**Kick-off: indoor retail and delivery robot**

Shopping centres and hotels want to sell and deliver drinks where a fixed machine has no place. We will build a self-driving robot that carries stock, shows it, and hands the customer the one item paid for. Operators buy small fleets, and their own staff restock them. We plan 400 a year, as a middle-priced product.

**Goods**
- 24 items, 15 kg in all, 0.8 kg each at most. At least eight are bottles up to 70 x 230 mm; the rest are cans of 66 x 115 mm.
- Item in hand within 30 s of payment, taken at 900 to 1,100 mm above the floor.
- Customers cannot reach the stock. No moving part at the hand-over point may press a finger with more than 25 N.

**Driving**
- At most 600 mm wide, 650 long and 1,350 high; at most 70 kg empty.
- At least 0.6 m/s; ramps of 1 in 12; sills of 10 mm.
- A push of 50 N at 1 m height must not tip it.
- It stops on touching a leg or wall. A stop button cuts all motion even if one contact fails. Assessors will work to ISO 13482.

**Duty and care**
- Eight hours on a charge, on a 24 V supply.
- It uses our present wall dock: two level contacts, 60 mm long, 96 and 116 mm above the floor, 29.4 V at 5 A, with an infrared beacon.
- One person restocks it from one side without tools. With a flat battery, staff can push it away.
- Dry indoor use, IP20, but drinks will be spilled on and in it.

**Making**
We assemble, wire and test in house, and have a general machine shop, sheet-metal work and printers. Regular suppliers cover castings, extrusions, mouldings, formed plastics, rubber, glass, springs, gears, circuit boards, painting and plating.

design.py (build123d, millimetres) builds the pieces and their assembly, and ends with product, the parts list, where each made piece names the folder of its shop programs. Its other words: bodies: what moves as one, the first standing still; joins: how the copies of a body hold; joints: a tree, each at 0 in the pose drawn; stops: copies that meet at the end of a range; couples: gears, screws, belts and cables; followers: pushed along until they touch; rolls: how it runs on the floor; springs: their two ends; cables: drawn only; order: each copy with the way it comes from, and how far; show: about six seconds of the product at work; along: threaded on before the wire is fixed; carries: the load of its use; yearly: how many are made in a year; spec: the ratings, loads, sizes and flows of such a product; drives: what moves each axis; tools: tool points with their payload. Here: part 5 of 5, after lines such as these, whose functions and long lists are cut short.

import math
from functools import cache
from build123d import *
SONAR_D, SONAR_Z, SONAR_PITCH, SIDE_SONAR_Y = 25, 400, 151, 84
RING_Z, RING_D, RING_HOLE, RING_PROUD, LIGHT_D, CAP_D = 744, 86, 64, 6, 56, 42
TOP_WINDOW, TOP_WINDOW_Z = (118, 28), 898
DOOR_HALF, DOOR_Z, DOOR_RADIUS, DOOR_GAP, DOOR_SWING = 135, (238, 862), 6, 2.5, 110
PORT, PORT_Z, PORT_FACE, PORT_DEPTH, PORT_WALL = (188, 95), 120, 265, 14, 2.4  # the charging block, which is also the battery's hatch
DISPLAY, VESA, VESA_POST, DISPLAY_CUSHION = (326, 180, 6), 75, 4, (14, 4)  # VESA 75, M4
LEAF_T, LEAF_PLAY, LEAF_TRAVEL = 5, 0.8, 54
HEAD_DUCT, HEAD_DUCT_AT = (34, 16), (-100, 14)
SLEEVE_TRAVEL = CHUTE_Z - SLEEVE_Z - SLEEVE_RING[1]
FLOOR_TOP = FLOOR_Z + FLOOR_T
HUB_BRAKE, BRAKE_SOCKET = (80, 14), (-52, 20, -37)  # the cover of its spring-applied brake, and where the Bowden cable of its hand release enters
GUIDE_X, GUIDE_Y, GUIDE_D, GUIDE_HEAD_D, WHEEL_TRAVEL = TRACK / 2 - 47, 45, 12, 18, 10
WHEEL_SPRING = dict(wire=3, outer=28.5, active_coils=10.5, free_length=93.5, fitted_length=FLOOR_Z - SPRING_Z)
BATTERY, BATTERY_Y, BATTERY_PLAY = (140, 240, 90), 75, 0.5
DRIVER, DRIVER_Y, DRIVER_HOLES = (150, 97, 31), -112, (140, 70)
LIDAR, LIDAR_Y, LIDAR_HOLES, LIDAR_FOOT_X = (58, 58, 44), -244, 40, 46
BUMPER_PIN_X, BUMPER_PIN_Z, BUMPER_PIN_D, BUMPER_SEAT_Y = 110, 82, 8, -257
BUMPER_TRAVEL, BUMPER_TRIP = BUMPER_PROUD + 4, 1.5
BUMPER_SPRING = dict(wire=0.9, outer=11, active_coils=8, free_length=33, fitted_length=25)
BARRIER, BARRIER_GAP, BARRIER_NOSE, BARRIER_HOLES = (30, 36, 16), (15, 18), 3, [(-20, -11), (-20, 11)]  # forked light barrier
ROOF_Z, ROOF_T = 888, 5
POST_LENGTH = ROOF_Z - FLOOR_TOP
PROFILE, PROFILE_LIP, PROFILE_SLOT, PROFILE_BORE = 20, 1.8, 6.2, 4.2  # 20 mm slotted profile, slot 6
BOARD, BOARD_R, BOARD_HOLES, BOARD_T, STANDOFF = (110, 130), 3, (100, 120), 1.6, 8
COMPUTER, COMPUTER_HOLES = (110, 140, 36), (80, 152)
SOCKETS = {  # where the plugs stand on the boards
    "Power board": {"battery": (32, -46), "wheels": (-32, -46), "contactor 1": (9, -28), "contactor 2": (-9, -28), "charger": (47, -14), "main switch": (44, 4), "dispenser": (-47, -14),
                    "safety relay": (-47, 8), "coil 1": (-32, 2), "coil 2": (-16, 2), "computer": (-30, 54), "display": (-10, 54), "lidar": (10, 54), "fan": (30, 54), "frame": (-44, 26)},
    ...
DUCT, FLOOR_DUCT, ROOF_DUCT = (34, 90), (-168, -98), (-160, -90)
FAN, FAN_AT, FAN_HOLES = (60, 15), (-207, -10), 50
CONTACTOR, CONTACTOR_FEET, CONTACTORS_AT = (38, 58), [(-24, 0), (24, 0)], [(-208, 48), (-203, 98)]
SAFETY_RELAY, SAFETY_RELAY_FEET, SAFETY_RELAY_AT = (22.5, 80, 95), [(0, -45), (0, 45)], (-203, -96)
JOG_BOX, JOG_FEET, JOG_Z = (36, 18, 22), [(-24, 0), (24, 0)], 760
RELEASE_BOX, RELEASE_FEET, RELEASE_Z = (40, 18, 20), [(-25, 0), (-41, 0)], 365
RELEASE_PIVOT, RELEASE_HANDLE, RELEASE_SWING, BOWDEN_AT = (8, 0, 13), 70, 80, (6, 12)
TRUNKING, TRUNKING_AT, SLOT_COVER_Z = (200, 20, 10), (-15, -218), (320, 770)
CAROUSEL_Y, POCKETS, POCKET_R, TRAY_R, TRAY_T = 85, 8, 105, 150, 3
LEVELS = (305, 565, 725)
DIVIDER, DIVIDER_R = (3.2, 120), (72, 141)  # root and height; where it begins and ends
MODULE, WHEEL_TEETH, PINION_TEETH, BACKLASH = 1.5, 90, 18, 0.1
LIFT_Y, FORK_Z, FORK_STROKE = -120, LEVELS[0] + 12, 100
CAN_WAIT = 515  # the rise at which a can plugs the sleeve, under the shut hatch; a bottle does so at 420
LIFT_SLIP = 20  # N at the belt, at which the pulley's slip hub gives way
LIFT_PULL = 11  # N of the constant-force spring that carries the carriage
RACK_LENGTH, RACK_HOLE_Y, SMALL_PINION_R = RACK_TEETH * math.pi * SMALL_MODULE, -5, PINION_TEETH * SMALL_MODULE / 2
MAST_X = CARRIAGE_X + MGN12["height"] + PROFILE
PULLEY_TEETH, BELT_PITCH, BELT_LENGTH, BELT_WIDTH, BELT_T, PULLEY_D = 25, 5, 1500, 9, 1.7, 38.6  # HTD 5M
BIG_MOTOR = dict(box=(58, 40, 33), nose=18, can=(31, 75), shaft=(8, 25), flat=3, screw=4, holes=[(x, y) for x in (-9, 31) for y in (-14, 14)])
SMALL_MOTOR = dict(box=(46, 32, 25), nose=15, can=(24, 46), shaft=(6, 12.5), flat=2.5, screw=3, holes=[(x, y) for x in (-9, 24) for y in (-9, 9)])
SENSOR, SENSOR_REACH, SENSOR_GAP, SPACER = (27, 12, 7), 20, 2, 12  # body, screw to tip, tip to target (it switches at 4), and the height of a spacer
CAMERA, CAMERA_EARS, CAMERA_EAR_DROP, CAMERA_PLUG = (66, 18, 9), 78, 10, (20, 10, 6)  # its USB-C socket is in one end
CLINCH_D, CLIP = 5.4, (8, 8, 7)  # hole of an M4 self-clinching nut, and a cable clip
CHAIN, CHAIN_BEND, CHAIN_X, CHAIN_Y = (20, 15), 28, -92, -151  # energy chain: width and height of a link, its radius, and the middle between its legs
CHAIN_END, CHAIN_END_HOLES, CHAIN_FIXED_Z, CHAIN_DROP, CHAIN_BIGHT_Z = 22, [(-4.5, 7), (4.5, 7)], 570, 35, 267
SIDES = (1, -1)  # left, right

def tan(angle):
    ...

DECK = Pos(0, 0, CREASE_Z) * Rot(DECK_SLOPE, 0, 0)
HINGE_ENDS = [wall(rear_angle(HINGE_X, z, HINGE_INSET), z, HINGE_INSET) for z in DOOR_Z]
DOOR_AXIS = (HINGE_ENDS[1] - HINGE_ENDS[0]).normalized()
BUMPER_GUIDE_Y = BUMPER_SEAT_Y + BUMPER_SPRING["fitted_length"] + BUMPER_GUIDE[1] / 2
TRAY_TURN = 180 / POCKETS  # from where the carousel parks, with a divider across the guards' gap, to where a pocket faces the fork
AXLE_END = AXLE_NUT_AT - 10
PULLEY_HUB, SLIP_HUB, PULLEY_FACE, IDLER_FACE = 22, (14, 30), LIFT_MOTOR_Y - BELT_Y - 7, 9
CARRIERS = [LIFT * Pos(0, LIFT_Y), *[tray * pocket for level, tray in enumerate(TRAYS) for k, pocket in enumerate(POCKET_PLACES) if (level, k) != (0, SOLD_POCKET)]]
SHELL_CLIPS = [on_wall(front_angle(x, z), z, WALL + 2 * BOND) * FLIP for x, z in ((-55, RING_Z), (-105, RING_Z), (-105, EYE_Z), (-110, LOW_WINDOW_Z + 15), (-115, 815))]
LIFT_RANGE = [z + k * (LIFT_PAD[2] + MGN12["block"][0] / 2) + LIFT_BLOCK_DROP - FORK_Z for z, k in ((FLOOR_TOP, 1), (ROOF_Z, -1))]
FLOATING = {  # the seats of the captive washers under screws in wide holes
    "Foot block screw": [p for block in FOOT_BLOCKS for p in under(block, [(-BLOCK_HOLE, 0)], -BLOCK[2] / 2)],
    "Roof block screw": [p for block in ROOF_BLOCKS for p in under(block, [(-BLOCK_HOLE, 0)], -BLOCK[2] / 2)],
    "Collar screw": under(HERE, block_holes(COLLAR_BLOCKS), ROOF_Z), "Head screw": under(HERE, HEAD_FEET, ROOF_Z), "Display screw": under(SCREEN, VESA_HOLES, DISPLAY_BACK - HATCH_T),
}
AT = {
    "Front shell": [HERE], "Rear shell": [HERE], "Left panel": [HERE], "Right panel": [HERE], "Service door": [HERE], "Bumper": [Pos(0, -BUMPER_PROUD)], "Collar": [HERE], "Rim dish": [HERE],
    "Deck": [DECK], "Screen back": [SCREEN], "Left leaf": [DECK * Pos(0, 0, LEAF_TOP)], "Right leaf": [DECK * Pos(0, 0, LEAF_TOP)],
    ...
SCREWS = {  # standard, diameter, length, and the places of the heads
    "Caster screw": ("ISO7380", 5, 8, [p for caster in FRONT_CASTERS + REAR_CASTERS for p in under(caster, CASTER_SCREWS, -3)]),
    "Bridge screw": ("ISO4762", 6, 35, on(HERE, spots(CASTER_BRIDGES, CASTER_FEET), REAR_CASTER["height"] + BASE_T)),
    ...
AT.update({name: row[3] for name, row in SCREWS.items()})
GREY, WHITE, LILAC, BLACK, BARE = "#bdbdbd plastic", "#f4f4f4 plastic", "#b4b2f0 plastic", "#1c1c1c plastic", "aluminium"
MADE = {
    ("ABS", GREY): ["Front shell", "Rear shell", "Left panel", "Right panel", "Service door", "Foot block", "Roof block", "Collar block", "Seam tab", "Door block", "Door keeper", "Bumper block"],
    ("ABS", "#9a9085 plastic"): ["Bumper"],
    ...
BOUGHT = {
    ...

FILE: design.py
    **{name: {"bought": label} for name, label in {
        "Inner ring": "BEARING 6004", "Outer ring": "BEARING 6004", "Board standoff": "STANDOFF M3x8", "Hatch peg": "STANDOFF M3x10", "Fork peg": "STANDOFF M3x16", "Hinge washer": "NYLON M6",
        "Door stop": "ISO2338 6x16", "Post pin": "ISO2338 6x16", "Float washer": "ISO7089 M4", "Clinch nut": "CLINCH M4", "Bumper insert": "INSERT M6x12", "Collar insert": "INSERT M4x8",
        "Idler nut": "ISO7040 M5", "Axle nut": "ISO4035 M16x1.5", "Main switch": "SWITCH rocker"}.items()},
    **{name: {"bought": f"{standard} {'' if standard == 'TAPPING' else 'M'}{d}x{length}"} for name, (standard, d, length, _) in SCREWS.items()},
}
BOUGHT["Grommet"]["material"] = BOUGHT["Head grommet"]["material"] = BOUGHT["Lift belt"]["material"] = "rubber"
BOUGHT["Deck seal"]["material"], BOUGHT["Slot cover"]["material"] = "foam", "PP"


def each(*names):
    """Copies: all of a name, or those numbered after it in a tuple."""
    rows = [(name, *range(1, len(AT[name]) + 1)) if isinstance(name, str) else name for name in names]
    return [f"{name}-{k}" for name, *numbers in rows for k in numbers]


def xyz(vector):
    return [round(value, 4) for value in vector]


def spot(name, number=1, local=(0, 0, 0)):
    """A point of a copy, from the piece's own coordinates."""
    return xyz((AT[name][number - 1] * Pos(*local)).position)


def axis(name, number=1, local=(0, 0, 1)):
    return xyz(Vector(spot(name, number, local)) - Vector(spot(name, number)))


# ---------------------------------------------------------------- what moves

ALONG_X, ALONG_Y, ALONG_Z = [1, 0, 0], [0, 1, 0], [0, 0, 1]
DRIVE_SIDES = {"left": 1, "right": 2}
CASTERS = [("front", "Caster", 1), ("left rear", "Rear caster", 1), ("right rear", "Rear caster", 2)]
STOCK = [("Can", *range(2, len(AT["Can"]) + 1)), "Bottle", ("Item carrier", *range(2, len(CARRIERS) + 1))]
BODIES = {
    "frame": each("Base plate"),
    **{f"{side} slider": each(("Wheel slider", k), ("Axle cap", k), ("Axle nut", k), ("Hub stator", k), ("Slider bush", 2 * k - 1, 2 * k), ("Axle screw", 2 * k - 1, 2 * k),
                              ("Damper rod", k)) for side, k in DRIVE_SIDES.items()},
    **{f"{side} wheel": each(("Hub wheel", k)) for side, k in DRIVE_SIDES.items()},
    **{f"{name} caster": each((kind + " fork", k)) for name, kind, k in CASTERS},
    **{f"{name} roller": each((kind + " wheel", k)) for name, kind, k in CASTERS},
    "bumper": each("Bumper", "Bumper block", "Bumper insert", "Bumper pin"),
    "carousel": each("Carousel shaft", "Inner ring", "Carousel wheel", "Pocket tray", "Tray flange", "Tray screw", "Wheel cross screw", "Tray cross screw", "Home flag", *STOCK),
    "carousel pinion": each("Carousel pinion", "Carousel motor shaft", "Pinion set screw"),
    "carriage": each("Lift carriage", "Lift block", "Carriage screw", "Cable clip", "Belt clamp", "Belt clamp screw", "Band screw", "Item cup", "Cup screw", "Fork rail", "Fork rail screw", "Fork peg", "Fork motor",
                     "Fork motor screw", "Fork switch", "Fork switch screw", ("Rack guide", 2), "Fork guide screw", "Chain moving end", ("Chain screw", 3, 4)),
    "pulley": each("Lift pulley", "Slip hub", "Lift motor shaft", "Pulley set screw"),
    "idler": each("Idler wheel"),
    "fork": each("Fork", "Fork block", "Fork screw", ("Rack", 1), "Fork rack screw", ("Item carrier", 1), ("Can", 1)),
    "fork pinion": each(("Rack pinion", 1), "Fork motor shaft"),
    "left leaf": each("Left leaf", ("Hatch block", 1), ("Rack", 2), ("Leaf screw", 1, 2, 3, 4), ("Leaf rack screw", 1, 2)),
    "right leaf": each("Right leaf", ("Hatch block", 2), ("Rack", 3), ("Leaf screw", 5, 6, 7, 8), ("Leaf rack screw", 3, 4)),
    "hatch pinion": each(("Rack pinion", 2), "Hatch motor shaft"),
    "door": each("Service door", "Door rib", "Door block", "Door arm", "Door arm screw", "Lock barrel", "Lock nut"),
    "lock": each("Lock plug", "Lock cam", "Lock screw"),
    "sleeve": each("Throat sleeve", "Sleeve ring"),
    "release lever": each("Release lever"),
}


def joint(name, kind, on_body, moves, at, way, span=None, **more):
    return {"name": name, "type": kind, "on": on_body, "moves": moves, "at": at, "axis": way, **({"range": span} if span else {}), **more}

JOINTS = [
    *[joint(f"{side} suspension", "slide", "frame", f"{side} slider", spot("Wheel slider", k), ALONG_Z, [-WHEEL_TRAVEL, WHEEL_TRAVEL]) for side, k in DRIVE_SIDES.items()],
    *[joint(f"{side} wheel", "hinge", f"{side} slider", f"{side} wheel", spot("Hub wheel", k), ALONG_X) for side, k in DRIVE_SIDES.items()],
    *[joint(f"{name} swivel", "hinge", "frame", f"{name} caster", spot(kind + " fork", k, (0, 0, -9)), ALONG_Z) for name, kind, k in CASTERS],
    *[joint(f"{name} roller", "hinge", f"{name} caster", f"{name} roller", spot(kind + " wheel", k), ALONG_X) for name, kind, k in CASTERS],
    joint("bumper", "slide", "frame", "bumper", [0, BUMPER_GUIDE_Y, BUMPER_PIN_Z], ALONG_Y, [0, BUMPER_TRAVEL]),
    joint("carousel", "hinge", "frame", "carousel", spot("Carousel shaft"), ALONG_Z),
    joint("carousel pinion", "hinge", "frame", "carousel pinion", spot("Carousel motor shaft"), ALONG_Z),
    joint("lift", "slide", "frame", "carriage", spot("Lift block"), ALONG_Z, LIFT_RANGE, after={"hatch": LEAF_TRAVEL}),  # the hatch opens only while the item sensor sees the sleeve plugged; the rest of the rise is at a creep
    joint("pulley", "hinge", "frame", "pulley", spot("Lift motor shaft"), ALONG_Y),
    joint("idler", "hinge", "frame", "idler", spot("Idler wheel", 1, (0, 0, IDLER_FACE + 7)), ALONG_Y),
    joint("fork", "slide", "carriage", "fork", spot("Fork block"), ALONG_Y, [0, FORK_STROKE], after={"carousel": TRAY_TURN}),  # the controller runs it out only at a pocket, with the carousel at rest
    joint("fork pinion", "hinge", "carriage", "fork pinion", spot("Fork motor shaft"), ALONG_Z),
    joint("hatch", "slide", "frame", "left leaf", spot("Hatch block", 1), ALONG_X, [0, LEAF_TRAVEL]),
    joint("hatch pinion", "hinge", "frame", "hatch pinion", spot("Hatch motor shaft"), axis("Hatch motor")),
    joint("right leaf", "slide", "frame", "right leaf", spot("Hatch block", 2), [-1, 0, 0], [0, LEAF_TRAVEL]),
    joint("door", "hinge", "frame", "door", xyz(HINGE_ENDS[0]), xyz(DOOR_AXIS), [0, DOOR_SWING], after={"lock": 90}, holds_by="hand"),
    joint("lock", "hinge", "door", "lock", spot("Lock plug"), axis("Lock plug"), [0, 90], holds_by=["Lock barrel-1", "Lock plug-1"]),
    joint("sleeve", "slide", "frame", "sleeve", spot("Hatch chute"), ALONG_Z, [0, SLEEVE_TRAVEL]),
    joint("brake release", "hinge", "frame", "release lever", spot("Release lever"), axis("Release lever", 1, (0, -1, 0)), [0, RELEASE_SWING], after={"lock": 90, "door": DOOR_SWING},
          holds_by=["Release base-1", "Release lever-1"]),
]
STOPS = [
    *[{"joint": f"{side} suspension", "at": at, "between": pair} for side, k in DRIVE_SIDES.items()
      for at, pair in ((-WHEEL_TRAVEL, each(("Slider bush", 2 * k), ("Stop ring", 2 * k))), (WHEEL_TRAVEL, each(("Slider bush", 2 * k), ("Stop ring", 2 * k + 4))))],
    *[{"joint": name, "at": at, "between": pair} for name, at, *pair in (
        ("bumper", 0, "Bumper pin-1", "Bumper guide-1"), ("bumper", BUMPER_TRAVEL, "Bumper-1", "Base plate-1"),
        ("lift", LIFT_RANGE[0], "Lift block-1", "Lift pad-1"), ("lift", LIFT_RANGE[1], "Lift block-1", "Lift pad-2"),
        ("fork", 0, "Fork-1", "Fork peg-1"), ("fork", FORK_STROKE, "Fork-1", "Fork peg-2"),
        ("hatch", 0, "Hatch block-1", "Hatch peg-1"), ("hatch", LEAF_TRAVEL, "Hatch block-1", "Hatch peg-2"),
        ("right leaf", 0, "Hatch block-2", "Hatch peg-1"), ("right leaf", LEAF_TRAVEL, "Hatch block-2", "Hatch peg-3"),
        ("sleeve", 0, "Throat sleeve-1", "Hatch chute-1"), ("sleeve", SLEEVE_TRAVEL, "Sleeve ring-1", "Hatch chute-1"),
        ("door", DOOR_SWING, "Door arm-1", "Door stop-1"))],
]
RACK_FEED, BELT_FEED = math.radians(SMALL_PINION_R), PULLEY_TEETH * BELT_PITCH / 360  # mm a degree
COUPLES = [
    {"follows": "carousel pinion", "drive": "carousel", "ratio": -WHEEL_TEETH / PINION_TEETH, "between": ["Carousel pinion-1", "Carousel wheel-1"]},
    {"follows": "pulley", "drive": "lift", "ratio": 1 / BELT_FEED, "between": ["Lift pulley-1", "Lift carriage-1"], "belt": "Lift belt-1"},
    {"follows": "idler", "drive": "pulley", "between": ["Idler wheel-1", "Lift pulley-1"], "belt": "Lift belt-1"},
    {"follows": "fork pinion", "drive": "fork", "ratio": 1 / RACK_FEED, "between": ["Rack pinion-1", "Rack-1"]},
    {"follows": "hatch pinion", "drive": "hatch", "ratio": -1 / RACK_FEED, "between": ["Rack pinion-2", "Rack-2"]},
    {"follows": "right leaf", "drive": "hatch pinion", "ratio": -RACK_FEED, "between": ["Rack-3", "Rack pinion-2"]},
]
DRIVES = [
    *[{"joint": f"{side} wheel", "by": each(("Hub stator", k), ("Hub wheel", k)), "rated": 5, "peak": 15, "speed": 486, "brake": True} for side, k in DRIVE_SIDES.items()],
    {"joint": "carousel", "by": each("Carousel motor", "Carousel motor shaft"), "rated": 4.5, "peak": 9, "speed": 60, "brake": True},
    {"joint": "lift", "by": each("Lift motor", "Lift motor shaft"), "rated": LIFT_SLIP + LIFT_PULL, "peak": LIFT_SLIP + LIFT_PULL, "speed": 200, "brake": True},  # upward, with the spring's help
    {"joint": "fork", "by": each("Fork motor", "Fork motor shaft"), "rated": 20, "peak": 40, "speed": 60, "brake": True},
    {"joint": "hatch", "by": each("Hatch motor", "Hatch motor shaft"), "rated": 11, "peak": 20, "speed": 40, "brake": True},
]
SPRINGS = [
    *[{"copy": f"Wheel spring-{n}", "from": [f"{side} slider", spot("Wheel spring", n)], "to": ["frame", spot("Wheel spring", n, (0, 0, WHEEL_SPRING["fitted_length"]))]}
      for side, k in DRIVE_SIDES.items() for n in (2 * k - 1, 2 * k)],
    *[{"copy": f"Bumper spring-{n}", "from": ["bumper", spot("Bumper spring", n)], "to": ["frame", spot("Bumper spring", n, (0, 0, BUMPER_SPRING["fitted_length"]))]} for n in (1, 2)],
]


def joined(how, base, *names):
    return [[copy, base, how] for copy in each(*names)]


def pocket_stock(level):
    return "Bottle" if level == 1 else ("Can", *range(2 + POCKETS * (level - 2), 2 + POCKETS * (level - 1)))


def pocket_carriers(level):
    return ("Item carrier", *range(max(POCKETS * (level - 1) + 1, 2), POCKETS * level + 1))


CLIPS_ON_SHELL, CLIPS_ON_ROOF = ("Lead clip", *range(1, len(SHELL_CLIPS) + 1)), ("Lead clip", *range(len(SHELL_CLIPS) + 1, len(AT["Lead clip"]) + 1))
FRONT_TABS, REAR_TABS = ("Seam tab", *range(1, 7)), ("Seam tab", *range(7, 11))
FRONT_FITTINGS = [("Foot block", 1, 2), ("Roof block", 1, 2), FRONT_TABS, "Lidar liner", "Mid camera holder", "Low camera hood", "Ring bezel", ("Sonar", 1, 2, 3), CLIPS_ON_SHELL]
JOINS = [
    *joined("glue", "Front shell-1", *FRONT_FITTINGS), *joined("glue", "Ring bezel-1", "Light ring"), *joined("glue", "Light ring-1", "Ring cap"),
    *joined("glue", "Rear shell-1", ("Foot block", 3, 4), ("Roof block", 3, 4), REAR_TABS, "Door keeper"), *[[f"Panel cushion-{k + 2}", f"Roof block-{k}", "glue"] for k in (1, 2, 3, 4)],
    *joined("glue", "Left panel-1", ("Foot block", 5, 6), ("Sonar", 4)), *joined("glue", "Right panel-1", ("Foot block", 7, 8), ("Sonar", 5)),
    *joined("glue", "Service door-1", "Door block", "Door rib"),  # the rib with an elastic adhesive
    *joined("glue", "Bumper-1", "Bumper block"), *joined("glue", "Charging block-1", ("Sonar", 6, 7), "Dock receiver"),
    *joined("glue", "Collar-1", "Collar block", "Top camera holder", "Top window", "Rim dish"), *joined("glue", "Rim dish-1", "Deck seal"),
    *joined("glue", "Hatch plate-1", "Display cushion"),
    *joined("glue", "Deck-1", "Display", "Face camera"),  # the display is sealed to the bezel with double-sided tape
    *[[copy, copy.replace("insert", "block"), "press"] for copy in each("Bumper insert", "Collar insert")],  # knurled, and sunk in hot
    *joined("glue", "Floor plate-1", ("Lift pad", 1), "Trunking"), *joined("glue", "Roof plate-1", ("Lift pad", 2), CLIPS_ON_ROOF),
    *joined("glue", "Throat sleeve-1", "Sleeve ring"), *joined("snap", "Lift mast-1", "Slot cover"),
    *joined("press", "Floor plate-1", ("Grommet", 1), "Post pin"), *joined("press", "Roof plate-1", ("Grommet", 2)),
    *joined("press", "Hatch plate-1", "Head grommet"),  # a grommet is held by its lips
    *joined("glue", "Wheel slider-1", ("Slider bush", 1, 2)), *joined("glue", "Wheel slider-2", ("Slider bush", 3, 4)),  # with retaining compound
    *[row for k in (1, 2) for row in joined("glue", f"Bearing housing-{k}", ("Outer ring", k))],  # with a retaining compound of low strength
    *joined("press", "Lower hinge block-1", ("Door stop", 1)), *joined("press", "Upper hinge block-1", ("Door stop", 2)),
    *[row for k in (1, 2, 3, 4) for row in joined("press", f"Guide post-{k}", ("Stop ring", k, k + 4))],
    *[row for k in (1, 2) for row in joined("press", f"Panel stay-{k}", ("Clinch nut", k + 6))],
    *joined("press", "Carousel shaft-1", ("Inner ring", 1)), *joined("press", "Lift carriage-1", "Fork peg", "Cable clip"),
    *joined("press", "Board panel-1", "Board standoff", ("Clinch nut", 1, 2, 3, 4, 5, 6, 9, 10, 11)),
    *joined("press", "Hatch plate-1", "Hatch peg"), *joined("press", "Fork motor shaft-1", ("Rack pinion", 1)), *joined("press", "Hatch motor shaft-1", ("Rack pinion", 2)),
    *joined("snap", "Charging block-1", "Main switch"),
    *[["Drip tray-1", foot, "rests"] for foot in each("Drip foot")], *joined("rests", "Fork-1", ("Item carrier", 1)),
    *[row for level in (1, 2, 3) for row in joined("rests", f"Pocket tray-{level}", pocket_carriers(level))],
    *[[item, carrier, "rests"] for item, carrier in zip(each(("Can", 1), *map(pocket_stock, (1, 2, 3))), each("Item carrier"))],
]


# ---------------------------------------------------------------- order of assembly

ABOVE, BELOW, AHEAD, BEHIND, LEFT, RIGHT = ALONG_Z, [0, 0, -1], [0, -1, 0], ALONG_Y, ALONG_X, [-1, 0, 0]
OFF_DECK, OFF_SCREEN = axis("Deck"), axis("Screen back")


def back(way):
    return [-value for value in way]


def put(way, travel, *names):
    return [{"put": each(*names), "from": way, "travel": travel}]


def along_own(name, travel, local=(0, 0, 1)):
    """Copies that each come along an axis of their own; those that come the same way share a step."""
    ways = {}
    for copy in each(name):
        piece, _, number = copy.rpartition("-")
        ways.setdefault(tuple(round(value, 3) + 0 for value in axis(piece, int(number), local)), []).append(copy)
    return [{"put": copies, "from": list(way), "travel": travel} for way, copies in ways.items()]


def screwed(*names):
    return [step for name in names for step in along_own(name, SCREWS[name if isinstance(name, str) else name[0]][2] + 1)]


def washers_of(name, *numbers):
    first = sum(len(FLOATING[other]) for other in list(FLOATING)[:list(FLOATING).index(name)])
    return ("Float washer", *[first + k for k in numbers])


def floated(name, numbers=(1, 2, 3, 4)):
    """Screws in wide holes, each with its washer."""
    return along_own(washers_of(name, *numbers), 2) + screwed((name, *numbers))


def built(name, way, travel, first, *then):
    """A group that is put together on the bench, and then comes in as one."""
    return [{"group": name, "steps": [{"put": each(first)}, *[step for steps_ in then for step in steps_]]}, {"put": ["@" + name], "from": way, "travel": travel}]


def from_side(name, number, first, *moves):
    """A copy that leaves its place along its own z, and then by these moves."""
    return [{"put": each((name, number)), "path": [[first * value for value in axis(name, number)], *map(list, moves)]}]


def sensors(*names):
    return [step for name in names for step in along_own(name, 10) + screwed(name + " screw")]


INWARD, BACKWARD = (-1, 0, 0), (0, 0, -1)  # in a piece's own coordinates


def camera_in(holder, k):
    return along_own(holder, 45, BACKWARD) + along_own(("Camera", k), 12, BACKWARD) + screwed(("Camera screw", 2 * k - 1, 2 * k))


BASE_ORDER = [
    [{"put": ["Base plate-1"]}],
    put(ABOVE, 10, "Caster spacer"), put(ABOVE, 10, "Caster bridge"), screwed("Bridge screw"), put(BELOW, 10, "Tip skid"), screwed("Skid screw"),
    *[put(BELOW, 40, *[(f"{kind} {part}", k) for part in ("plate", "fork", "wheel")]) for _, kind, k in CASTERS], screwed("Caster screw"),
    put(ABOVE, 20, "Pillar"), put(ABOVE, 10, ("Stop ring", 1, 2, 3, 4)),
    *[built(f"{side} drive", ABOVE, 90, ("Wheel slider", k), put(ABOVE, 60, ("Slider bush", 2 * k - 1, 2 * k)), put(LEFT if k == 1 else RIGHT, 50, ("Hub stator", k), ("Hub wheel", k)),
            along_own(("Axle nut", k), 12), put(BELOW, 10, ("Axle cap", k)), screwed(("Axle screw", 2 * k - 1, 2 * k))) for side, k in DRIVE_SIDES.items()],
    *[built(f"guide post {k}", ABOVE, 85, ("Guide post", k), put(BELOW, 90, ("Stop ring", k + 4))) for k in (1, 2, 3, 4)], screwed("Base screw"), put(ABOVE, 85, "Wheel spring"),
    *[put(ABOVE, 10, ("Damper rod", k), ("Damper body", k)) for k in DRIVE_SIDES.values()],
    put(ABOVE, 30, "Bumper guide"), screwed("Bumper guide screw"),
    put(AHEAD, 60, "Bumper spring"), built("bumper", AHEAD, 60, "Bumper", put(BEHIND, 20, "Bumper block"), put(BEHIND, 15, "Bumper insert")), put(BEHIND, 85, "Bumper pin"),
    sensors("Bumper switch"),
    put(ABOVE, 20, "Battery cover", "Wheel driver"), screwed("Battery screw", "Driver screw"),
    put(BEHIND, BATTERY[1], "Battery"), put(BEHIND, 20, "Battery stop"), screwed("Battery stop screw"),
    built("lidar", ABOVE, 60, "Lidar bracket", put(ABOVE, 10, "Lidar"), screwed("Lidar screw")), screwed("Lidar foot screw"),
    put(ABOVE, 10, "Port bracket"), screwed("Port bracket screw"),
]
FRAME_ORDER = [
    built("floor", ABOVE, 60, "Floor plate",
          put(ABOVE, 10, ("Grommet", 1), ("Lift pad", 1), "Post pin", "Drip foot", "Fan", "Contactor", "Safety relay", "Trunking"), screwed("Drip foot screw", "Fan screw", "Earth screw", "Contactor screw"),
          built("lower hinge", ABOVE, 10, "Lower hinge block", along_own(("Door stop", 1), 12)), screwed(("Hinge block screw", 1, 2)),
          put(BELOW, 30, "Carousel motor", "Carousel motor shaft"), screwed("Carousel motor screw"), put(ABOVE, 25, "Carousel pinion"), screwed("Pinion set screw"),
          put(ABOVE, 15, ("Bearing housing", 1)), screwed(("Housing screw", 1, 2, 3, 4)), sensors("Home switch"),
          built("mast", ABOVE, 20, "Lift mast", put(ABOVE, POST_LENGTH, ("Slot nut", *range(21, 31))), put(RIGHT, 20, "Lift rail", "Lift block"), screwed("Lift rail screw"), sensors("Lift switch")),
          put(ABOVE, 20, "Frame post"), screwed("Post foot screw")),
    screwed("Floor screw", "Damper screw"), put(ABOVE, POST_LENGTH, ("Slot nut", *range(1, 21), *range(31, 35))),
    along_own("Jog button", 10), put(axis("Release base"), 10, "Release base", "Release lever"), screwed("Post fitting screw"),
    built("lift drive", ABOVE, 40, "Lift motor bracket", put(BEHIND, 30, "Lift motor", "Lift motor shaft"), screwed("Lift motor screw"), put(AHEAD, 25, "Slip hub", "Lift pulley"), screwed("Pulley set screw")),
    screwed("Lift bracket screw"),
    put(RIGHT, 20, ("Carousel guard", 1)), screwed(("Guard screw", *range(1, 7))), put(LEFT, 20, ("Carousel guard", 2)), screwed(("Guard screw", *range(7, 13))),
    *[built(f"{side} stay", LEFT if k == 1 else RIGHT, 20, ("Panel stay", k), along_own(("Clinch nut", k + 6), 5)) for side, k in DRIVE_SIDES.items()], screwed("Stay screw"),
    built("carousel", ABOVE, POST_LENGTH, "Carousel shaft", put(BELOW, 55, "Carousel wheel"), screwed("Wheel cross screw", "Home flag"), put(BELOW, 15, ("Inner ring", 1), ("Outer ring", 1)),
          *[built(f"tray {k}", ABOVE, ROOF_Z - z + 40, ("Pocket tray", k), put(BELOW, 10, ("Tray flange", k)), screwed(("Tray screw", *range(4 * k - 3, 4 * k + 1))))
            + screwed(("Tray cross screw", k)) + put(ABOVE, DIVIDER[1] + 5, pocket_carriers(k)) + put(ABOVE, DIVIDER[1] + 5, pocket_stock(k)) for k, z in enumerate(LEVELS, 1)]),
    [{"put": ["Drip tray-1"], "path": [[0, 0, 3], [0, 2 * TRAY_R, 0]]}],
    built("carriage", AHEAD, 150, "Lift carriage", put(BELOW, 18, "Fork peg"), along_own("Cable clip", 5), put(BELOW, 15, "Fork motor", "Fork motor shaft"), screwed("Fork motor screw"), put(ABOVE, 10, ("Rack pinion", 1)),
          put(ABOVE, 15, "Fork rail", "Fork block"), screwed("Fork rail screw"), sensors("Fork switch"), put(ABOVE, 10, ("Rack guide", 2)), screwed("Fork guide screw"),
          built("fork", ABOVE, 20, "Fork", put(BELOW, 10, ("Rack", 1)), screwed("Fork rack screw")), screwed("Fork screw"), put(ABOVE, 30, "Item cup"), screwed("Cup screw")),
    screwed("Carriage screw"),
    built("board panel", [-0.8, 0, 0.6], 42, "Board panel", put(LEFT, 10, "Board standoff", ("Clinch nut", 1, 2, 3, 4)), put(BELOW, 5, ("Clinch nut", 5, 6)), put(RIGHT, 5, ("Clinch nut", 9, 10, 11)),
          put(LEFT, 10, "Chain trough"), screwed("Trough screw"),
          put(RIGHT, 10, "Power board", "Dispenser board", "Computer"), screwed("Board screw", "Computer screw")),
    screwed("Panel foot screw"), put(AHEAD, 10, "Slot cover"),
    put(LEFT, 20, "Chain fixed end", "Chain moving end"), screwed(("Chain screw", 1, 2)), *[from_side("Chain screw", k, 33, (0, 0, 40), (0, 20, 0), (0, 0, POST_LENGTH)) for k in (3, 4)],
    built("roof", ABOVE, 40, "Roof plate",
          put(ABOVE, 10, ("Grommet", 2), "Speaker post", "Antenna", "Idler bracket"), screwed("Speaker post screw", "Antenna screw", "Idler bracket screw"),
          put(AHEAD, 20, "Idler sleeve", "Idler wheel"), screwed("Idler screw"), put(BEHIND, 10, "Idler nut"),
          put(ABOVE, 10, "Lift spring"), screwed("Lift spring screw"),
          put(BELOW, 15, ("Bearing housing", 2), ("Lift pad", 2)), screwed(("Housing screw", 5, 6, 7, 8)), put(BELOW, 15, ("Inner ring", 2), ("Outer ring", 2)),
          built("upper hinge", BELOW, 10, "Upper hinge block", along_own(("Door stop", 2), 12)), screwed(("Hinge block screw", 3, 4)),
          put(BELOW, 10, ("Switch spacer", 1, 3), CLIPS_ON_ROOF), put(BELOW, 10, ("Switch spacer", 2)), sensors("Door switch", "Item sensor")),
    screwed("Post head screw", "Panel head screw"),
    [{"put": ["Lift belt-1"], "in_place": "wound"}],  # an endless belt, laid over both wheels with the idler let down in its slot
    put(LEFT, 6, "Belt clamp"), screwed("Belt clamp screw", "Band screw"), put(ABOVE, 60, ("Item carrier", 1)), put(ABOVE, 60, ("Can", 1)),
]
COVER_ORDER = [
    put(ABOVE, 10, "Speaker"), screwed("Speaker screw"),
    built("collar", ABOVE, 200, "Collar", along_own("Collar block", 10, INWARD), along_own("Collar insert", 10), camera_in("Top camera holder", 1), put(AHEAD, 10, "Top window"),
          built("dish", ABOVE, 60, "Rim dish", along_own("Stop button", 45), along_own("Stop nut", 45), put(ABOVE, 10, "Deck seal"))),
    floated("Collar screw"),
    built("head", ABOVE, 200, "Hatch plate",
          put(back(OFF_DECK), 12, "Hatch peg"), put(OFF_DECK, 6, "Head grommet"), put(back(OFF_DECK), 15, "Hatch motor", "Hatch motor shaft"), screwed("Hatch motor screw"),
          put(ABOVE, 70, "Hatch chute"), screwed("Chute screw"), put(ABOVE, 120, "Throat sleeve"), put(BELOW, 5, "Sleeve ring"),
          put(back(OFF_DECK), 20, "Head saddle"), screwed("Saddle head screw"),
          put(OFF_DECK, 12, "Hatch rail", "Hatch block"), screwed("Hatch rail screw"), put(OFF_DECK, 12, ("Rack pinion", 2), "Slide strip", ("Rack guide", 1)), screwed("Slide screw"), sensors("Hatch switch", "Light beam"),
          *[built(f"{side} leaf", OFF_DECK, 15, f"{side.title()} leaf", put(back(OFF_DECK), 10, ("Rack", k + 1)), screwed(("Leaf rack screw", 2 * k - 1, 2 * k))) for side, k in DRIVE_SIDES.items()],
          screwed("Leaf screw"), put(OFF_SCREEN, 10, "Display cushion"),
          built("deck", OFF_DECK, 60, "Deck", put(back(OFF_SCREEN), 20, "Display"), put(back(OFF_DECK), 12, "Face camera")), screwed("Deck screw"), floated("Display screw"),
          put(back(OFF_SCREEN), 50, "Screen back"), screwed("Screen back screw"), put(BELOW, 10, "Head foot"), screwed("Saddle foot screw")),
    [{"put": each(copy), "path": [[0, 0, -130], *way]} for n, way in enumerate(([[150, 0, 0]], [[150, 0, 0]], [[50, 0, 0], [0, -170, 0]], [[-150, 0, 0]]), 1)
     for copy in (washers_of("Head screw", n), ("Head screw", n))],
    built("front", AHEAD, 340, "Front shell", along_own(("Foot block", 1, 2), 10, INWARD), along_own(("Roof block", 1, 2), 10, INWARD), put(ABOVE, 5, ("Panel cushion", 3, 4)),
          along_own(FRONT_TABS, 10, BACKWARD), along_own(CLIPS_ON_SHELL, 10), put(BEHIND, 30, "Lidar liner"),
          camera_in("Mid camera holder", 2), camera_in("Low camera hood", 3), along_own(("Sonar", 1, 2, 3), 10, BACKWARD), along_own("Ring bezel", 10),
          built("ring", axis("Light ring"), 20, "Light ring", along_own("Ring cap", 5), along_own("Ring board", 5, BACKWARD), screwed("Ring screw"))),
    floated("Roof block screw", (1, 2)), floated("Foot block screw", (1, 2)),
    built("rear", BEHIND, 240, "Rear shell", along_own(("Foot block", 3, 4), 10, INWARD), along_own(("Roof block", 3, 4), 10, INWARD), put(ABOVE, 5, ("Panel cushion", 5, 6)),
          along_own(REAR_TABS, 10, BACKWARD), put(AHEAD, 20, "Door keeper")),
    [{"put": each(copy), "path": [[0, 0, -100], [-k * 8, -8, -250], [k * 108, -52, 0]]} for n, k in zip((3, 4), SIDES) for copy in (washers_of("Roof block screw", n), ("Roof block screw", n))],
    floated("Foot block screw", (3, 4)),
    built("charging port", BEHIND, 40, "Charging block", put(BEHIND, 10, "Charging strip"), screwed("Strip screw", "Terminal screw"), put(BEHIND, 30, "Main switch"), put(AHEAD, 20, ("Sonar", 6, 7), "Dock receiver")),
    screwed("Port screw"),
    put(axis("Hinge washer", 1, (0, 1, 0)), 60, "Hinge washer"),
    built("door", axis("Hinge washer", 1, (0, 1, 0)), 50, "Service door", put(AHEAD, 20, "Door block"), along_own(("Door arm", 1), 8, BACKWARD), along_own(("Door arm", 2), 8), screwed("Door arm screw"),
          put(axis("Lock barrel"), 30, "Lock barrel", "Lock plug"), along_own("Lock nut", 25), put(AHEAD, 20, "Door rib")),
    from_side("Hinge pin", 1, 22, (-48, -28, 0), (-35, -90, 35), (-90, 0, 0)), from_side("Hinge pin", 2, 22, (0, 0, -90), (-48, -22, 0), (-25, -70, 0), (0, 0, -200), (-90, 0, 0)),
    from_side("Lock cam", 1, -4, (0, 0, -100), (62, -10, 0), (22, -90, 0), (100, 0, 0)), from_side("Lock screw", 1, 7, (0, 8, -100), (62, -10, 0), (22, -90, 0), (100, 0, 0)),
    along_own(("Panel cushion", 1, 2), 10),
    *[built(f"{side} panel", LEFT if k == 1 else RIGHT, 70, f"{side.title()} panel", along_own(("Foot block", 2 * k + 3, 2 * k + 4), 10, INWARD), along_own(("Sonar", k + 3), 10, BACKWARD))
      for side, k in DRIVE_SIDES.items()],
    screwed("Panel screw"), floated("Foot block screw", (5, 6, 7, 8)),
]


# ---------------------------------------------------------------- harness

def plug(name, number, local, out, reach=14):
    """The end of a lead on a part, and a point straight out from it."""
    end = Vector(spot(name, number, local))
    return [end, end + Vector(axis(name, number, out)).normalized() * reach]


def socket(board, name, reach=22):
    return plug(board + " board", 1, (*SOCKETS[board + " board"][name], BOARD_T), (0, 0, 1), reach)


def port(x, way, reach=24):
    """A socket in the computer's lower (-1) or upper (1) face."""
    return plug("Computer", 1, (x, way * COMPUTER[1] / 2, 16), (0, way, 0), reach)


def sensor_lead(name, number=1, reach=10):
    return plug(name, number, (SENSOR_REACH - SENSOR[0], 0, SENSOR[2] / 2), (-1, 0, 0), reach)


def motor_lead(name, size, reach=20):
    return plug(name, 1, (size["box"][0] - size["nose"] + size["can"][1], 0, -size["box"][2] / 2), (1, 0, 0), reach)


def lane(duct, number, *heights):
    """Points on one of the upright lanes of a duct: two rows across, seven along."""
    return [(duct[0] + 7 - 14 * (number % 2), duct[1] + 11 * (number // 2 - 3), z) for z in heights]


def in_deck(*points):
    return [(DECK * Pos(*p)).position for p in points]


def head_lane(x):
    """Down through the slot in the hatch plate, and out behind the saddle."""
    return [*in_deck((HEAD_DUCT_AT[0] + x, HEAD_DUCT_AT[1], -46)), (-140, 44, 962 + x)]


def cable(d, first, *via, last, bodies=("frame",), finish="black rubber"):
    """A lead through corners, each rounded; with two bodies, the corners after None ride on the second."""
    route = [*first, *via, *last[::-1]]
    owners = [bodies[-1] if None in [q if q is None else 0 for q in route[:k]] else bodies[0] for k, p in enumerate(route) if p is not None]
    p = [Vector(q) for q in route if q is not None]
    ways, lengths = [(b - a).normalized() for a, b in zip(p, p[1:])], [(b - a).length for a, b in zip(p, p[1:])]
    bends = [0, *[tan(a.get_angle(b) / 2) + 1e-3 for a, b in zip(ways, ways[1:])], 0]
    through = [[owners[0], xyz(p[0]), xyz(ways[0])]]
    for k in range(1, len(p) - 1):
        cut = bends[k] * min(6 * d + 6, *[0.94 * lengths[n] / (bends[n] + bends[n + 1]) for n in (k - 1, k)])
        if cut > 0.5:
            through += [[owners[k], xyz(p[k] - ways[k - 1] * cut), xyz(ways[k - 1])], [owners[k], xyz(p[k] + ways[k] * cut), xyz(ways[k])]]
    return {"d": d, "finish": finish, "through": through + [[owners[-1], xyz(p[-1]), xyz(ways[-1])]]}


def down(number, top, low):
    return lane(FLOOR_DUCT, number, top, low)


def up(number, low, top=925):
    return lane(ROOF_DUCT, number, low, top)


def on_driver(x, reach):
    return plug("Wheel driver", 1, (x, -36, DRIVER[2]), (0, 0, 1), reach)


def on_battery(x):
    """A socket in its rear face, behind the charging block."""
    return plug("Battery", 1, (x, BATTERY[1] / 2, 63), (0, 1, 0), 37)


def sonar_lead(number, x):
    return plug("Sonar", number, (x, 0, -18), (0, 0, -1), 18)


def dock_lead(x):
    return plug("Dock receiver", 1, (x, 0, -PORT_DEPTH), (0, 0, -1), 22)


def camera_lead(number, reach=12):
    return plug("Camera", number, (-CAMERA[0] / 2 - CAMERA_PLUG[0], 0, -CAMERA[2] / 2 - 0.5), (-1, 0, 0), reach)


def clipped(name, number, reach=14):
    """Through a clip, toward the robot's left."""
    return sorted(spot(name, number, (k * reach, 0, CLIP[2] / 2)) for k in (-1, 0, 1))


def in_trunking(y):
    return [spot("Trunking", 1, (-k * (TRUNKING[0] / 2 + 34), y, TRUNKING[2] / 2)) for k in SIDES]


def in_chain(x=0):
    """Down from the fixed end, round the bight and up toward the carriage."""
    return [(CHAIN_X + x, CHAIN_Y - k * CHAIN_BEND, CHAIN_BIGHT_Z - CHAIN_BEND) for k in SIDES]


def to_carriage(x):
    """Round the panel's front edge, through the energy chain, and up out of its moving end."""
    fixed, moving = (spot(f"Chain {name} end", 1, (x, 0, CHAIN_END + 26 + x)) for name in ("fixed", "moving"))
    return [(-140, -199 - x, 560), (-128, -199 - x, fixed[2] + 25), (fixed[0] - 6, -195 - x, fixed[2] + 25), fixed, *in_chain(x), None, moving]


def bowden(number, *via):
    """From the release lever down through the floor plate to a hub motor's brake."""
    start = plug("Release base", 1, (-RELEASE_BOX[0] / 2, SIDES[number - 1] * BOWDEN_AT[0], BOWDEN_AT[1]), (-1, 0, 0), RELEASE_Z - RELEASE_BOX[0] / 2 - via[0][2])
    return cable(5, start, *via, None, last=plug("Hub stator", number, BRAKE_SOCKET, (0, 0, -1), 46), bodies=("frame", f"{list(DRIVE_SIDES)[number - 1]} slider"))


def on_contactor(number, x, reach):
    return plug("Contactor", number, (x, 0, CONTACTOR[1]), (0, 0, 1), reach)


def on_safety_relay(y, reach):
    return plug("Safety relay", 1, (0, y, SAFETY_RELAY[2]), (0, 0, 1), reach)


# Supply rails, all from the 24 V 35 Ah battery (60 A) through 6 mm2 leads and the 60 A fuse of the power board: 23 A with all at its rating, 57 A at the peak.
#   24 V motors, 54 A peak, behind two contactors in series: wheel driver (2 x 8.3 A for 5 N m, 2 x 25 A for 15 N m, and 2 x 0.35 A for the brakes), and behind a 4 A fuse
#     the dispenser board (3.6 A) with its switches, ring lamps and 5 V converter.
#   24 V controls, 2.5 A, behind the main relay, whose coil the rocker switch feeds: the 12 V converter, and behind a 1 A fuse the safety relay and both contactors' coils.
#   12 V, 3.8 A, from the power board's 5 A converter behind a 3 A fuse: computer with its speakers, display, lidar, fan.
#   5 V, 1.5 A, from the computer's USB: cameras, sonars and dock receiver; it also keeps the dispenser board's controller and encoders (3.3 V) alive while the robot is stopped.
#   The battery's minus is bonded to the frame at one screw of the floor plate.
#   Charging, 29.4 V 5 A: from the strips through a 7 A fuse and a diode of the power board, ahead of the main relay. The battery's gauge reports current, charge and heat on the CAN.
# Stop: each contact of the button is a channel of the safety relay, and each output of that feeds one contactor. Their mirror contacts lie in its feedback loop, so with one welded
#   the other still cuts the motors, and neither closes again. A small relay on the second channel charges the drivers through 4.7 ohm (6.3 A at most) for 0.2 s, and then its contactor takes over.
#   The safety relay's signal contact goes to an input of the dispenser board; after a stop the drives stay disabled until they are reset at the screen.
# Hub motors with their encoders and brakes: one lead each to the wheel driver, which hangs on the computer's CAN and ramps them at 0.5 m/s2. Its two brake outputs hold the brakes off,
#   To push it, staff pull the lever behind the service door, which frees both by Bowden cables, without power. The door then can't shut, and its switch keeps the wheels disabled.
# Bumper: each light barrier goes straight to a stop input of the wheel driver, and a broken lead reads as a knock. Near anything that lidar or sonars see, the robot creeps at 0.05 m/s, and it reverses and turns on the spot only at that creep.
# Carousel, lift, fork and hatch motors with their encoders: one six-core lead each to a bridge driver of the dispenser board (limited to 1.6, 2.4, 0.36 and 0.36 A); their worms are the brakes.
# Switches, item sensor, light beam and jog button: one lead each to an input of that board. With the door open the lift stands, and the carousel creeps only while the jog button is held.
#   Without the item sensor's signal the hatch stays shut. Once the beam shows the item gone, the lift sinks 35, and the hatch shuts over the empty carrier, which still plugs the sleeve.
CABLES = [
    cable(10, socket("Power", "battery", 44), *down(2, 235, 124), (-86, -105, 124), (-86, 150, 124), (-108, 190, 130), (-100, 232, 135), last=on_battery(-30), finish="red rubber"),
    cable(3, on_driver(20, 32), (83, -100, 135), (83, 165, 135), (102, 190, 135), (98, 232, 135), last=on_battery(30), finish="grey rubber"),
    cable(10, socket("Power", "wheels", 57), *down(7, 235, 158), (-54, -76, 158), last=on_driver(-50, 45), finish="red rubber"),
    *[cable(10, socket("Power", f"contactor {n}", reach), (x, -20, 345), last=on_contactor(n, 6, 76), finish="red rubber") for n, reach, x in ((1, 62, -192), (2, 40, -168))],
    *[cable(4, socket("Power", f"coil {n}", 50 + 8 * n), (-200 - 8 * n, -20, 365), last=on_contactor(n, -10, 96)) for n in (1, 2)],
    cable(5, socket("Power", "safety relay", 85), last=on_safety_relay(23, 5)),
    bowden(1, (132, 120, 135)), bowden(2, (90, 172, 172), (50, 168, 180), (-105, 168, 180), (-145, 168, 125), (-132, 70, 125)),
    *[cable(6, plug("Wheel driver", 1, (k * (DRIVER[0] / 2 - 11), 0, 20), (k, 0, 0), 38), (k * 100, -55, 122), None, last=plug("Hub stator", n, (0, 0, AXLE_END), (-0.2, 0, -1), 27),
            bodies=("frame", f"{side} slider")) for (side, n), k in zip(DRIVE_SIDES.items(), SIDES)],
    *[cable(4, socket("Power", "charger", 40 + 4 * n), *down(9 - n, 250, 118), (x, -60, 118), (x, 90, 118), (x, 200, 118), (x + 8, 236, 122), (-70, 236, spot("Terminal screw", k)[2]),
            last=plug("Terminal screw", k, (0, 0, 1.65), (0, 0, 1), 27), finish=colour) for k, n, x, colour in ((1, 1, -119, "red rubber"), (2, 3, -125, "black rubber"))],
    cable(3, socket("Power", "main switch", 50), *down(1, 260, 112), (-106, -66, 112), (-106, 170, 112), (-106, 218, 112), last=plug("Main switch", 1, (0, 0, -17), (0, 0, -1), 20)),
    cable(3, port(12, -1, 34), *down(4, 540, 133), (-97, -80, 133), (-97, 140, 133), (-104, 185, 150), (-100, 216, 150), last=sonar_lead(7, 5)),
    cable(3, sonar_lead(7, -5), last=dock_lead(8)), cable(3, dock_lead(-8), last=sonar_lead(6, 5)),
    cable(4, on_safety_relay(34, 50), *up(11, 400), (-150, 70, 940), (0, 154, 945), last=plug("Stop button", 1, (0, 0, -40), (0, 0, -1), 25), finish="yellow rubber"),
    cable(3, socket("Dispenser", "stop", 85), last=on_safety_relay(-20, 60), finish="yellow rubber"),
    cable(5, socket("Power", "dispenser", 32), last=socket("Dispenser", "supply", 32), finish="red rubber"),
    cable(4, socket("Power", "computer", 36), (-158, -92, 560), (-127, -92, 570), last=port(-28, -1, 5), finish="red rubber"),
    cable(3.5, socket("Power", "display", 48), *up(7, 420), *head_lane(-4)[::-1], *in_deck((-104, 14, -6)), last=plug("Display", 1, (-104, -50, -DISPLAY[2]), (0, -0.6, -1), 22), finish="red rubber"),
    cable(3, socket("Power", "lidar", 54), *down(3, 330, 128), (-10, -190, 128), last=plug("Lidar", 1, (-10, LIDAR[1] / 2, 8), (0, 1, 0), 2), finish="red rubber"),
    cable(2.5, socket("Power", "frame", 22), (-140, -44, 330), last=plug("Earth screw", 1, (0, 0, 2.2), (0, 0, 1), 30), finish="green rubber"),
    cable(3, socket("Power", "fan", 70), (-224, -70, 340), last=plug("Fan", 1, (-17, -FAN[0] / 2, 8), (0, -1, 0), 22)),

    cable(5, port(28, -1, 40), (-170, -150, 520), *down(0, 420, 142), (10, -180, 145), last=plug("Lidar", 1, (10, LIDAR[1] / 2, 25), (0, 1, 0), 2), finish="grey rubber"),
    cable(3, port(0, -1, 28), *down(5, 560, 120), (-20, -130, 122), last=on_driver(-20, 16), finish="grey rubber"),
    cable(4, port(-40, -1, 30), (-150, -76, 545), last=socket("Dispenser", "computer", 30), finish="grey rubber"),
    cable(5, port(0, 1, 40), *up(4, 820), *head_lane(3)[::-1], *in_deck((-97, 14, -6)), last=plug("Display", 1, (-97, -40, -DISPLAY[2]), (0, -0.6, -1), 26), finish="grey rubber"),
    cable(2, port(-10, 1), *up(6, 800), *head_lane(10)[::-1], *in_deck((-90, 13, -3.5), (-40, 12, -3.5)), last=plug("Face camera", 1, (0, 4.25, -6), (0, 1, 0.15), 13), finish="grey rubber"),
    cable(3, port(30, 1), (-150, -186, 800), *clipped("Lead clip", 5, 18), (-84, -208, 835), (-86, -198, TOP_WINDOW_Z), last=camera_lead(1, 4), finish="grey rubber"),
    cable(3, port(48, -1, 30), (-135, -212, 570), *clipped("Lead clip", 3), last=camera_lead(2), finish="grey rubber"),
    cable(3, port(38, -1, 36), (-148, -206, 540), (-148, -226, 340), *clipped("Lead clip", 4), last=camera_lead(3), finish="grey rubber"),
    cable(3, port(-20, 1), *up(12, 800), (-150, 20, 910), (-150, 30, 975), last=plug("Speaker", 2, (15, 0, 9), (1, 0, 0), 18)),
    cable(3, port(-28, 1), *up(13, 800), (-144, 0, 916), (-140, 118, 908), (148, 118, 908), (156, 60, 950), last=plug("Speaker", 1, (-15, 0, 9), (-1, 0, 0), 20)),
    *[cable(3, port(x, 1), *up(n, 800), (-132, -10, 918), (-128, 120, 916), last=plug("Antenna", k, (0, -11, 5), (0, -1, 0.3), 28), finish="grey rubber") for k, x, n in ((1, -36, 10), (2, -44, 8))],
    cable(3, port(-14, -1, 20), (-190, -100, 560), (-205, 40, 420), last=sonar_lead(5, 5)),
    cable(3, sonar_lead(5, -5), (-215, -110, SONAR_Z), last=sonar_lead(1, -5)),
    *[cable(3, sonar_lead(k, 5), last=sonar_lead(k + 1, -5)) for k in (1, 2)],
    cable(3, sonar_lead(3, 5), (210, -110, SONAR_Z), last=sonar_lead(4, -5)),
    cable(5, socket("Dispenser", "carousel motor", 42), *down(12, 380, 188), (-198, -40, 192), (-198, 70, 192), (-226, 95, 189), last=motor_lead("Carousel motor", BIG_MOTOR, 24)),
    cable(5, socket("Dispenser", "lift motor", 30), (-145, -222, 390), *in_trunking(-5), (170, -200, 224), (218, -120, 230), last=motor_lead("Lift motor", BIG_MOTOR, 26)),
    cable(CHAIN[1], [spot("Chain fixed end")], *in_chain(), None, last=[spot("Chain moving end")], bodies=("frame", "carriage"), finish=BLACK),  # the energy chain's links
    cable(4, socket("Dispenser", "fork motor", 30), *to_carriage(-3), (-78, -162, 327), *clipped("Cable clip", 1, 18), last=motor_lead("Fork motor", SMALL_MOTOR, 19), bodies=("frame", "carriage")),
    cable(4, socket("Dispenser", "fork", 24), *to_carriage(3), (-86, -156, 333), clipped("Cable clip", 2, 16)[0], last=sensor_lead("Fork switch", reach=12), bodies=("frame", "carriage")),
    cable(4, socket("Dispenser", "hatch motor", 48), *up(5, 480), (-140, 30, 945), (-100, 24, 975), last=motor_lead("Hatch motor", SMALL_MOTOR, 16)),
    cable(2.5, socket("Dispenser", "hatch shut", 44), *up(9, 590), *head_lane(-9)[::-1], *in_deck((-109, 14, -10), (-104, 37, -13), (118, 37, -15)), last=sensor_lead("Hatch switch", 1, 29)),
    cable(2.5, socket("Dispenser", "hatch open", 44), *up(3, 590), *head_lane(-7)[::-1], *in_deck((-107, 18, -8), (-122, -4, -12), (-120, -78, -15)), last=sensor_lead("Hatch switch", 2, 14)),
    cable(2.5, socket("Dispenser", "beam lamp", 40), *up(2, 590), (-122, -30, 930), (-122, 52, 925), (128, 52, 925), (130, -122, 935), *in_deck((122, -150, -10)), last=sensor_lead("Light beam", 1)),
    cable(2.5, socket("Dispenser", "beam eye", 44), *up(1, 590), (-130, -122, 935), *in_deck((-122, -150, -10)), last=sensor_lead("Light beam", 2)),
    cable(3, socket("Dispenser", "door", 30), (-178, -42, 600), (-178, -42, 868), (-175, 110, 882), (-110, 152, 882), (-50, 152, 870), last=sensor_lead("Door switch", reach=15)),
    cable(3, socket("Dispenser", "jog", 30), (-172, -36, 600), (-172, -36, 872), (-165, 105, 884), *clipped("Lead clip", 7), *clipped("Lead clip", 6, 22), last=plug("Jog button", 1, (JOG_BOX[0] / 2, 0, 12), (1, 0, 0), 100)),
    cable(3, socket("Dispenser", "item", 34), (-166, -40, 600), (-166, -40, 880), *clipped("Lead clip", 8), last=sensor_lead("Item sensor", reach=14)),
    cable(3, socket("Dispenser", "home", 26), (-145, -56, 480), (-145, -56, 250), (-117, -36, 218), (-117, 158, 218), (115, 158, 216), last=sensor_lead("Home switch", reach=40)),
    *[cable(3, plug("Bumper switch", n, (BARRIER_NOSE - BARRIER[0], 0, 10), (-1, 0, 0), 20), last=plug("Wheel driver", 1, (k * (DRIVER[0] / 2 - 11), -21, 10), (k, 0, 0)))
      for n, k in zip((1, 2), SIDES)],
    cable(3, socket("Dispenser", "lift low", 26), (-142, -214, 480), *in_trunking(1), (116, -133.5, 286), last=sensor_lead("Lift switch", 1, 24)),
    cable(3, socket("Dispenser", "lift high", 26), (-137, -209, 480), *in_trunking(6), *[(MAST_X + PROFILE / 2, LIFT_Y - y, z) for y, z in (
        (30, FLOOR_TOP + 5), (6, FLOOR_TOP + 45), (6, SLOT_COVER_Z[1] + 10), (22, SLOT_COVER_Z[1] + 28))], last=sensor_lead("Lift switch", 2, 20)),  # up the mast's slot, under its cover
    cable(3, socket("Dispenser", "ring", 30), (-150, -198, 640), (-145, -205, RING_Z), *clipped("Lead clip", 2), *clipped("Lead clip", 1), (-20, -211, RING_Z - 4),
          last=plug("Ring board", 1, (0, 0, 0), (0, 0, -1), 20)),
]


# ---------------------------------------------------------------- the product

product = {
    "name": "Indoor retail and delivery robot",
    "yearly": 400,
    "pieces": {
        **{name: {"folder": name.lower().replace(" ", "_"), "material": material, "finish": finish} for (material, finish), names in MADE.items() for name in names},
        **BOUGHT,
    },
    "bodies": BODIES,
    "joins": JOINS,
    "joints": JOINTS,
    "stops": STOPS,
    "couples": COUPLES,
    "followers": [{"joint": "sleeve", "between": ["Throat sleeve-1", "Item cup-1"], "toward": -1}],
    "drives": DRIVES,
    "springs": SPRINGS,
    "rolls": {"along": AHEAD, "wheels": [[f"{side} wheel", f"Hub wheel-{k}"] for side, k in DRIVE_SIDES.items()] + [[f"{name} roller", f"{kind} wheel-{k}"] for name, kind, k in CASTERS]},
    "tools": [{"on": "Fork-1", "at": spot("Can", 1), "payload_kg": 0.8}],
    "carries": [{"on": each("Pocket tray"), "newtons": 150}],
    "cables": CABLES,
    "order": [step for steps_ in BASE_ORDER + FRAME_ORDER + COVER_ORDER for step in steps_],
    "show": [
        {"move": {"roll": 400}, "seconds": 1},
        {"move": {"carousel": TRAY_TURN}, "seconds": 0.3},
        {"move": {"fork": FORK_STROKE}, "seconds": 0.5},
        {"move": {"lift": LEVELS[0] - FORK_Z}, "seconds": 0.2},
        {"move": {"lift": 0}, "seconds": 0.2},
        {"move": {"fork": 0}, "seconds": 0.5},
        {"move": {"lift": CAN_WAIT}, "seconds": 0.9},
        {"move": {"hatch": LEAF_TRAVEL}, "seconds": 0.5},
        {"move": {"lift": LIFT_RANGE[1]}, "seconds": 0.6},
        {"move": {"carousel": 225}, "seconds": 1},
        {"move": {"lift": CAN_WAIT}, "seconds": 0.5},
        {"move": {"hatch": 0}, "seconds": 0.5},
        {"move": {"lift": 0}, "seconds": 0.9},
    ],
    "spec": {
        "grams": 60000,
        "size": [None, None, 1200],
        "volts": 24,
        "ip": 20,
        "run_hours": 8,
    },
}
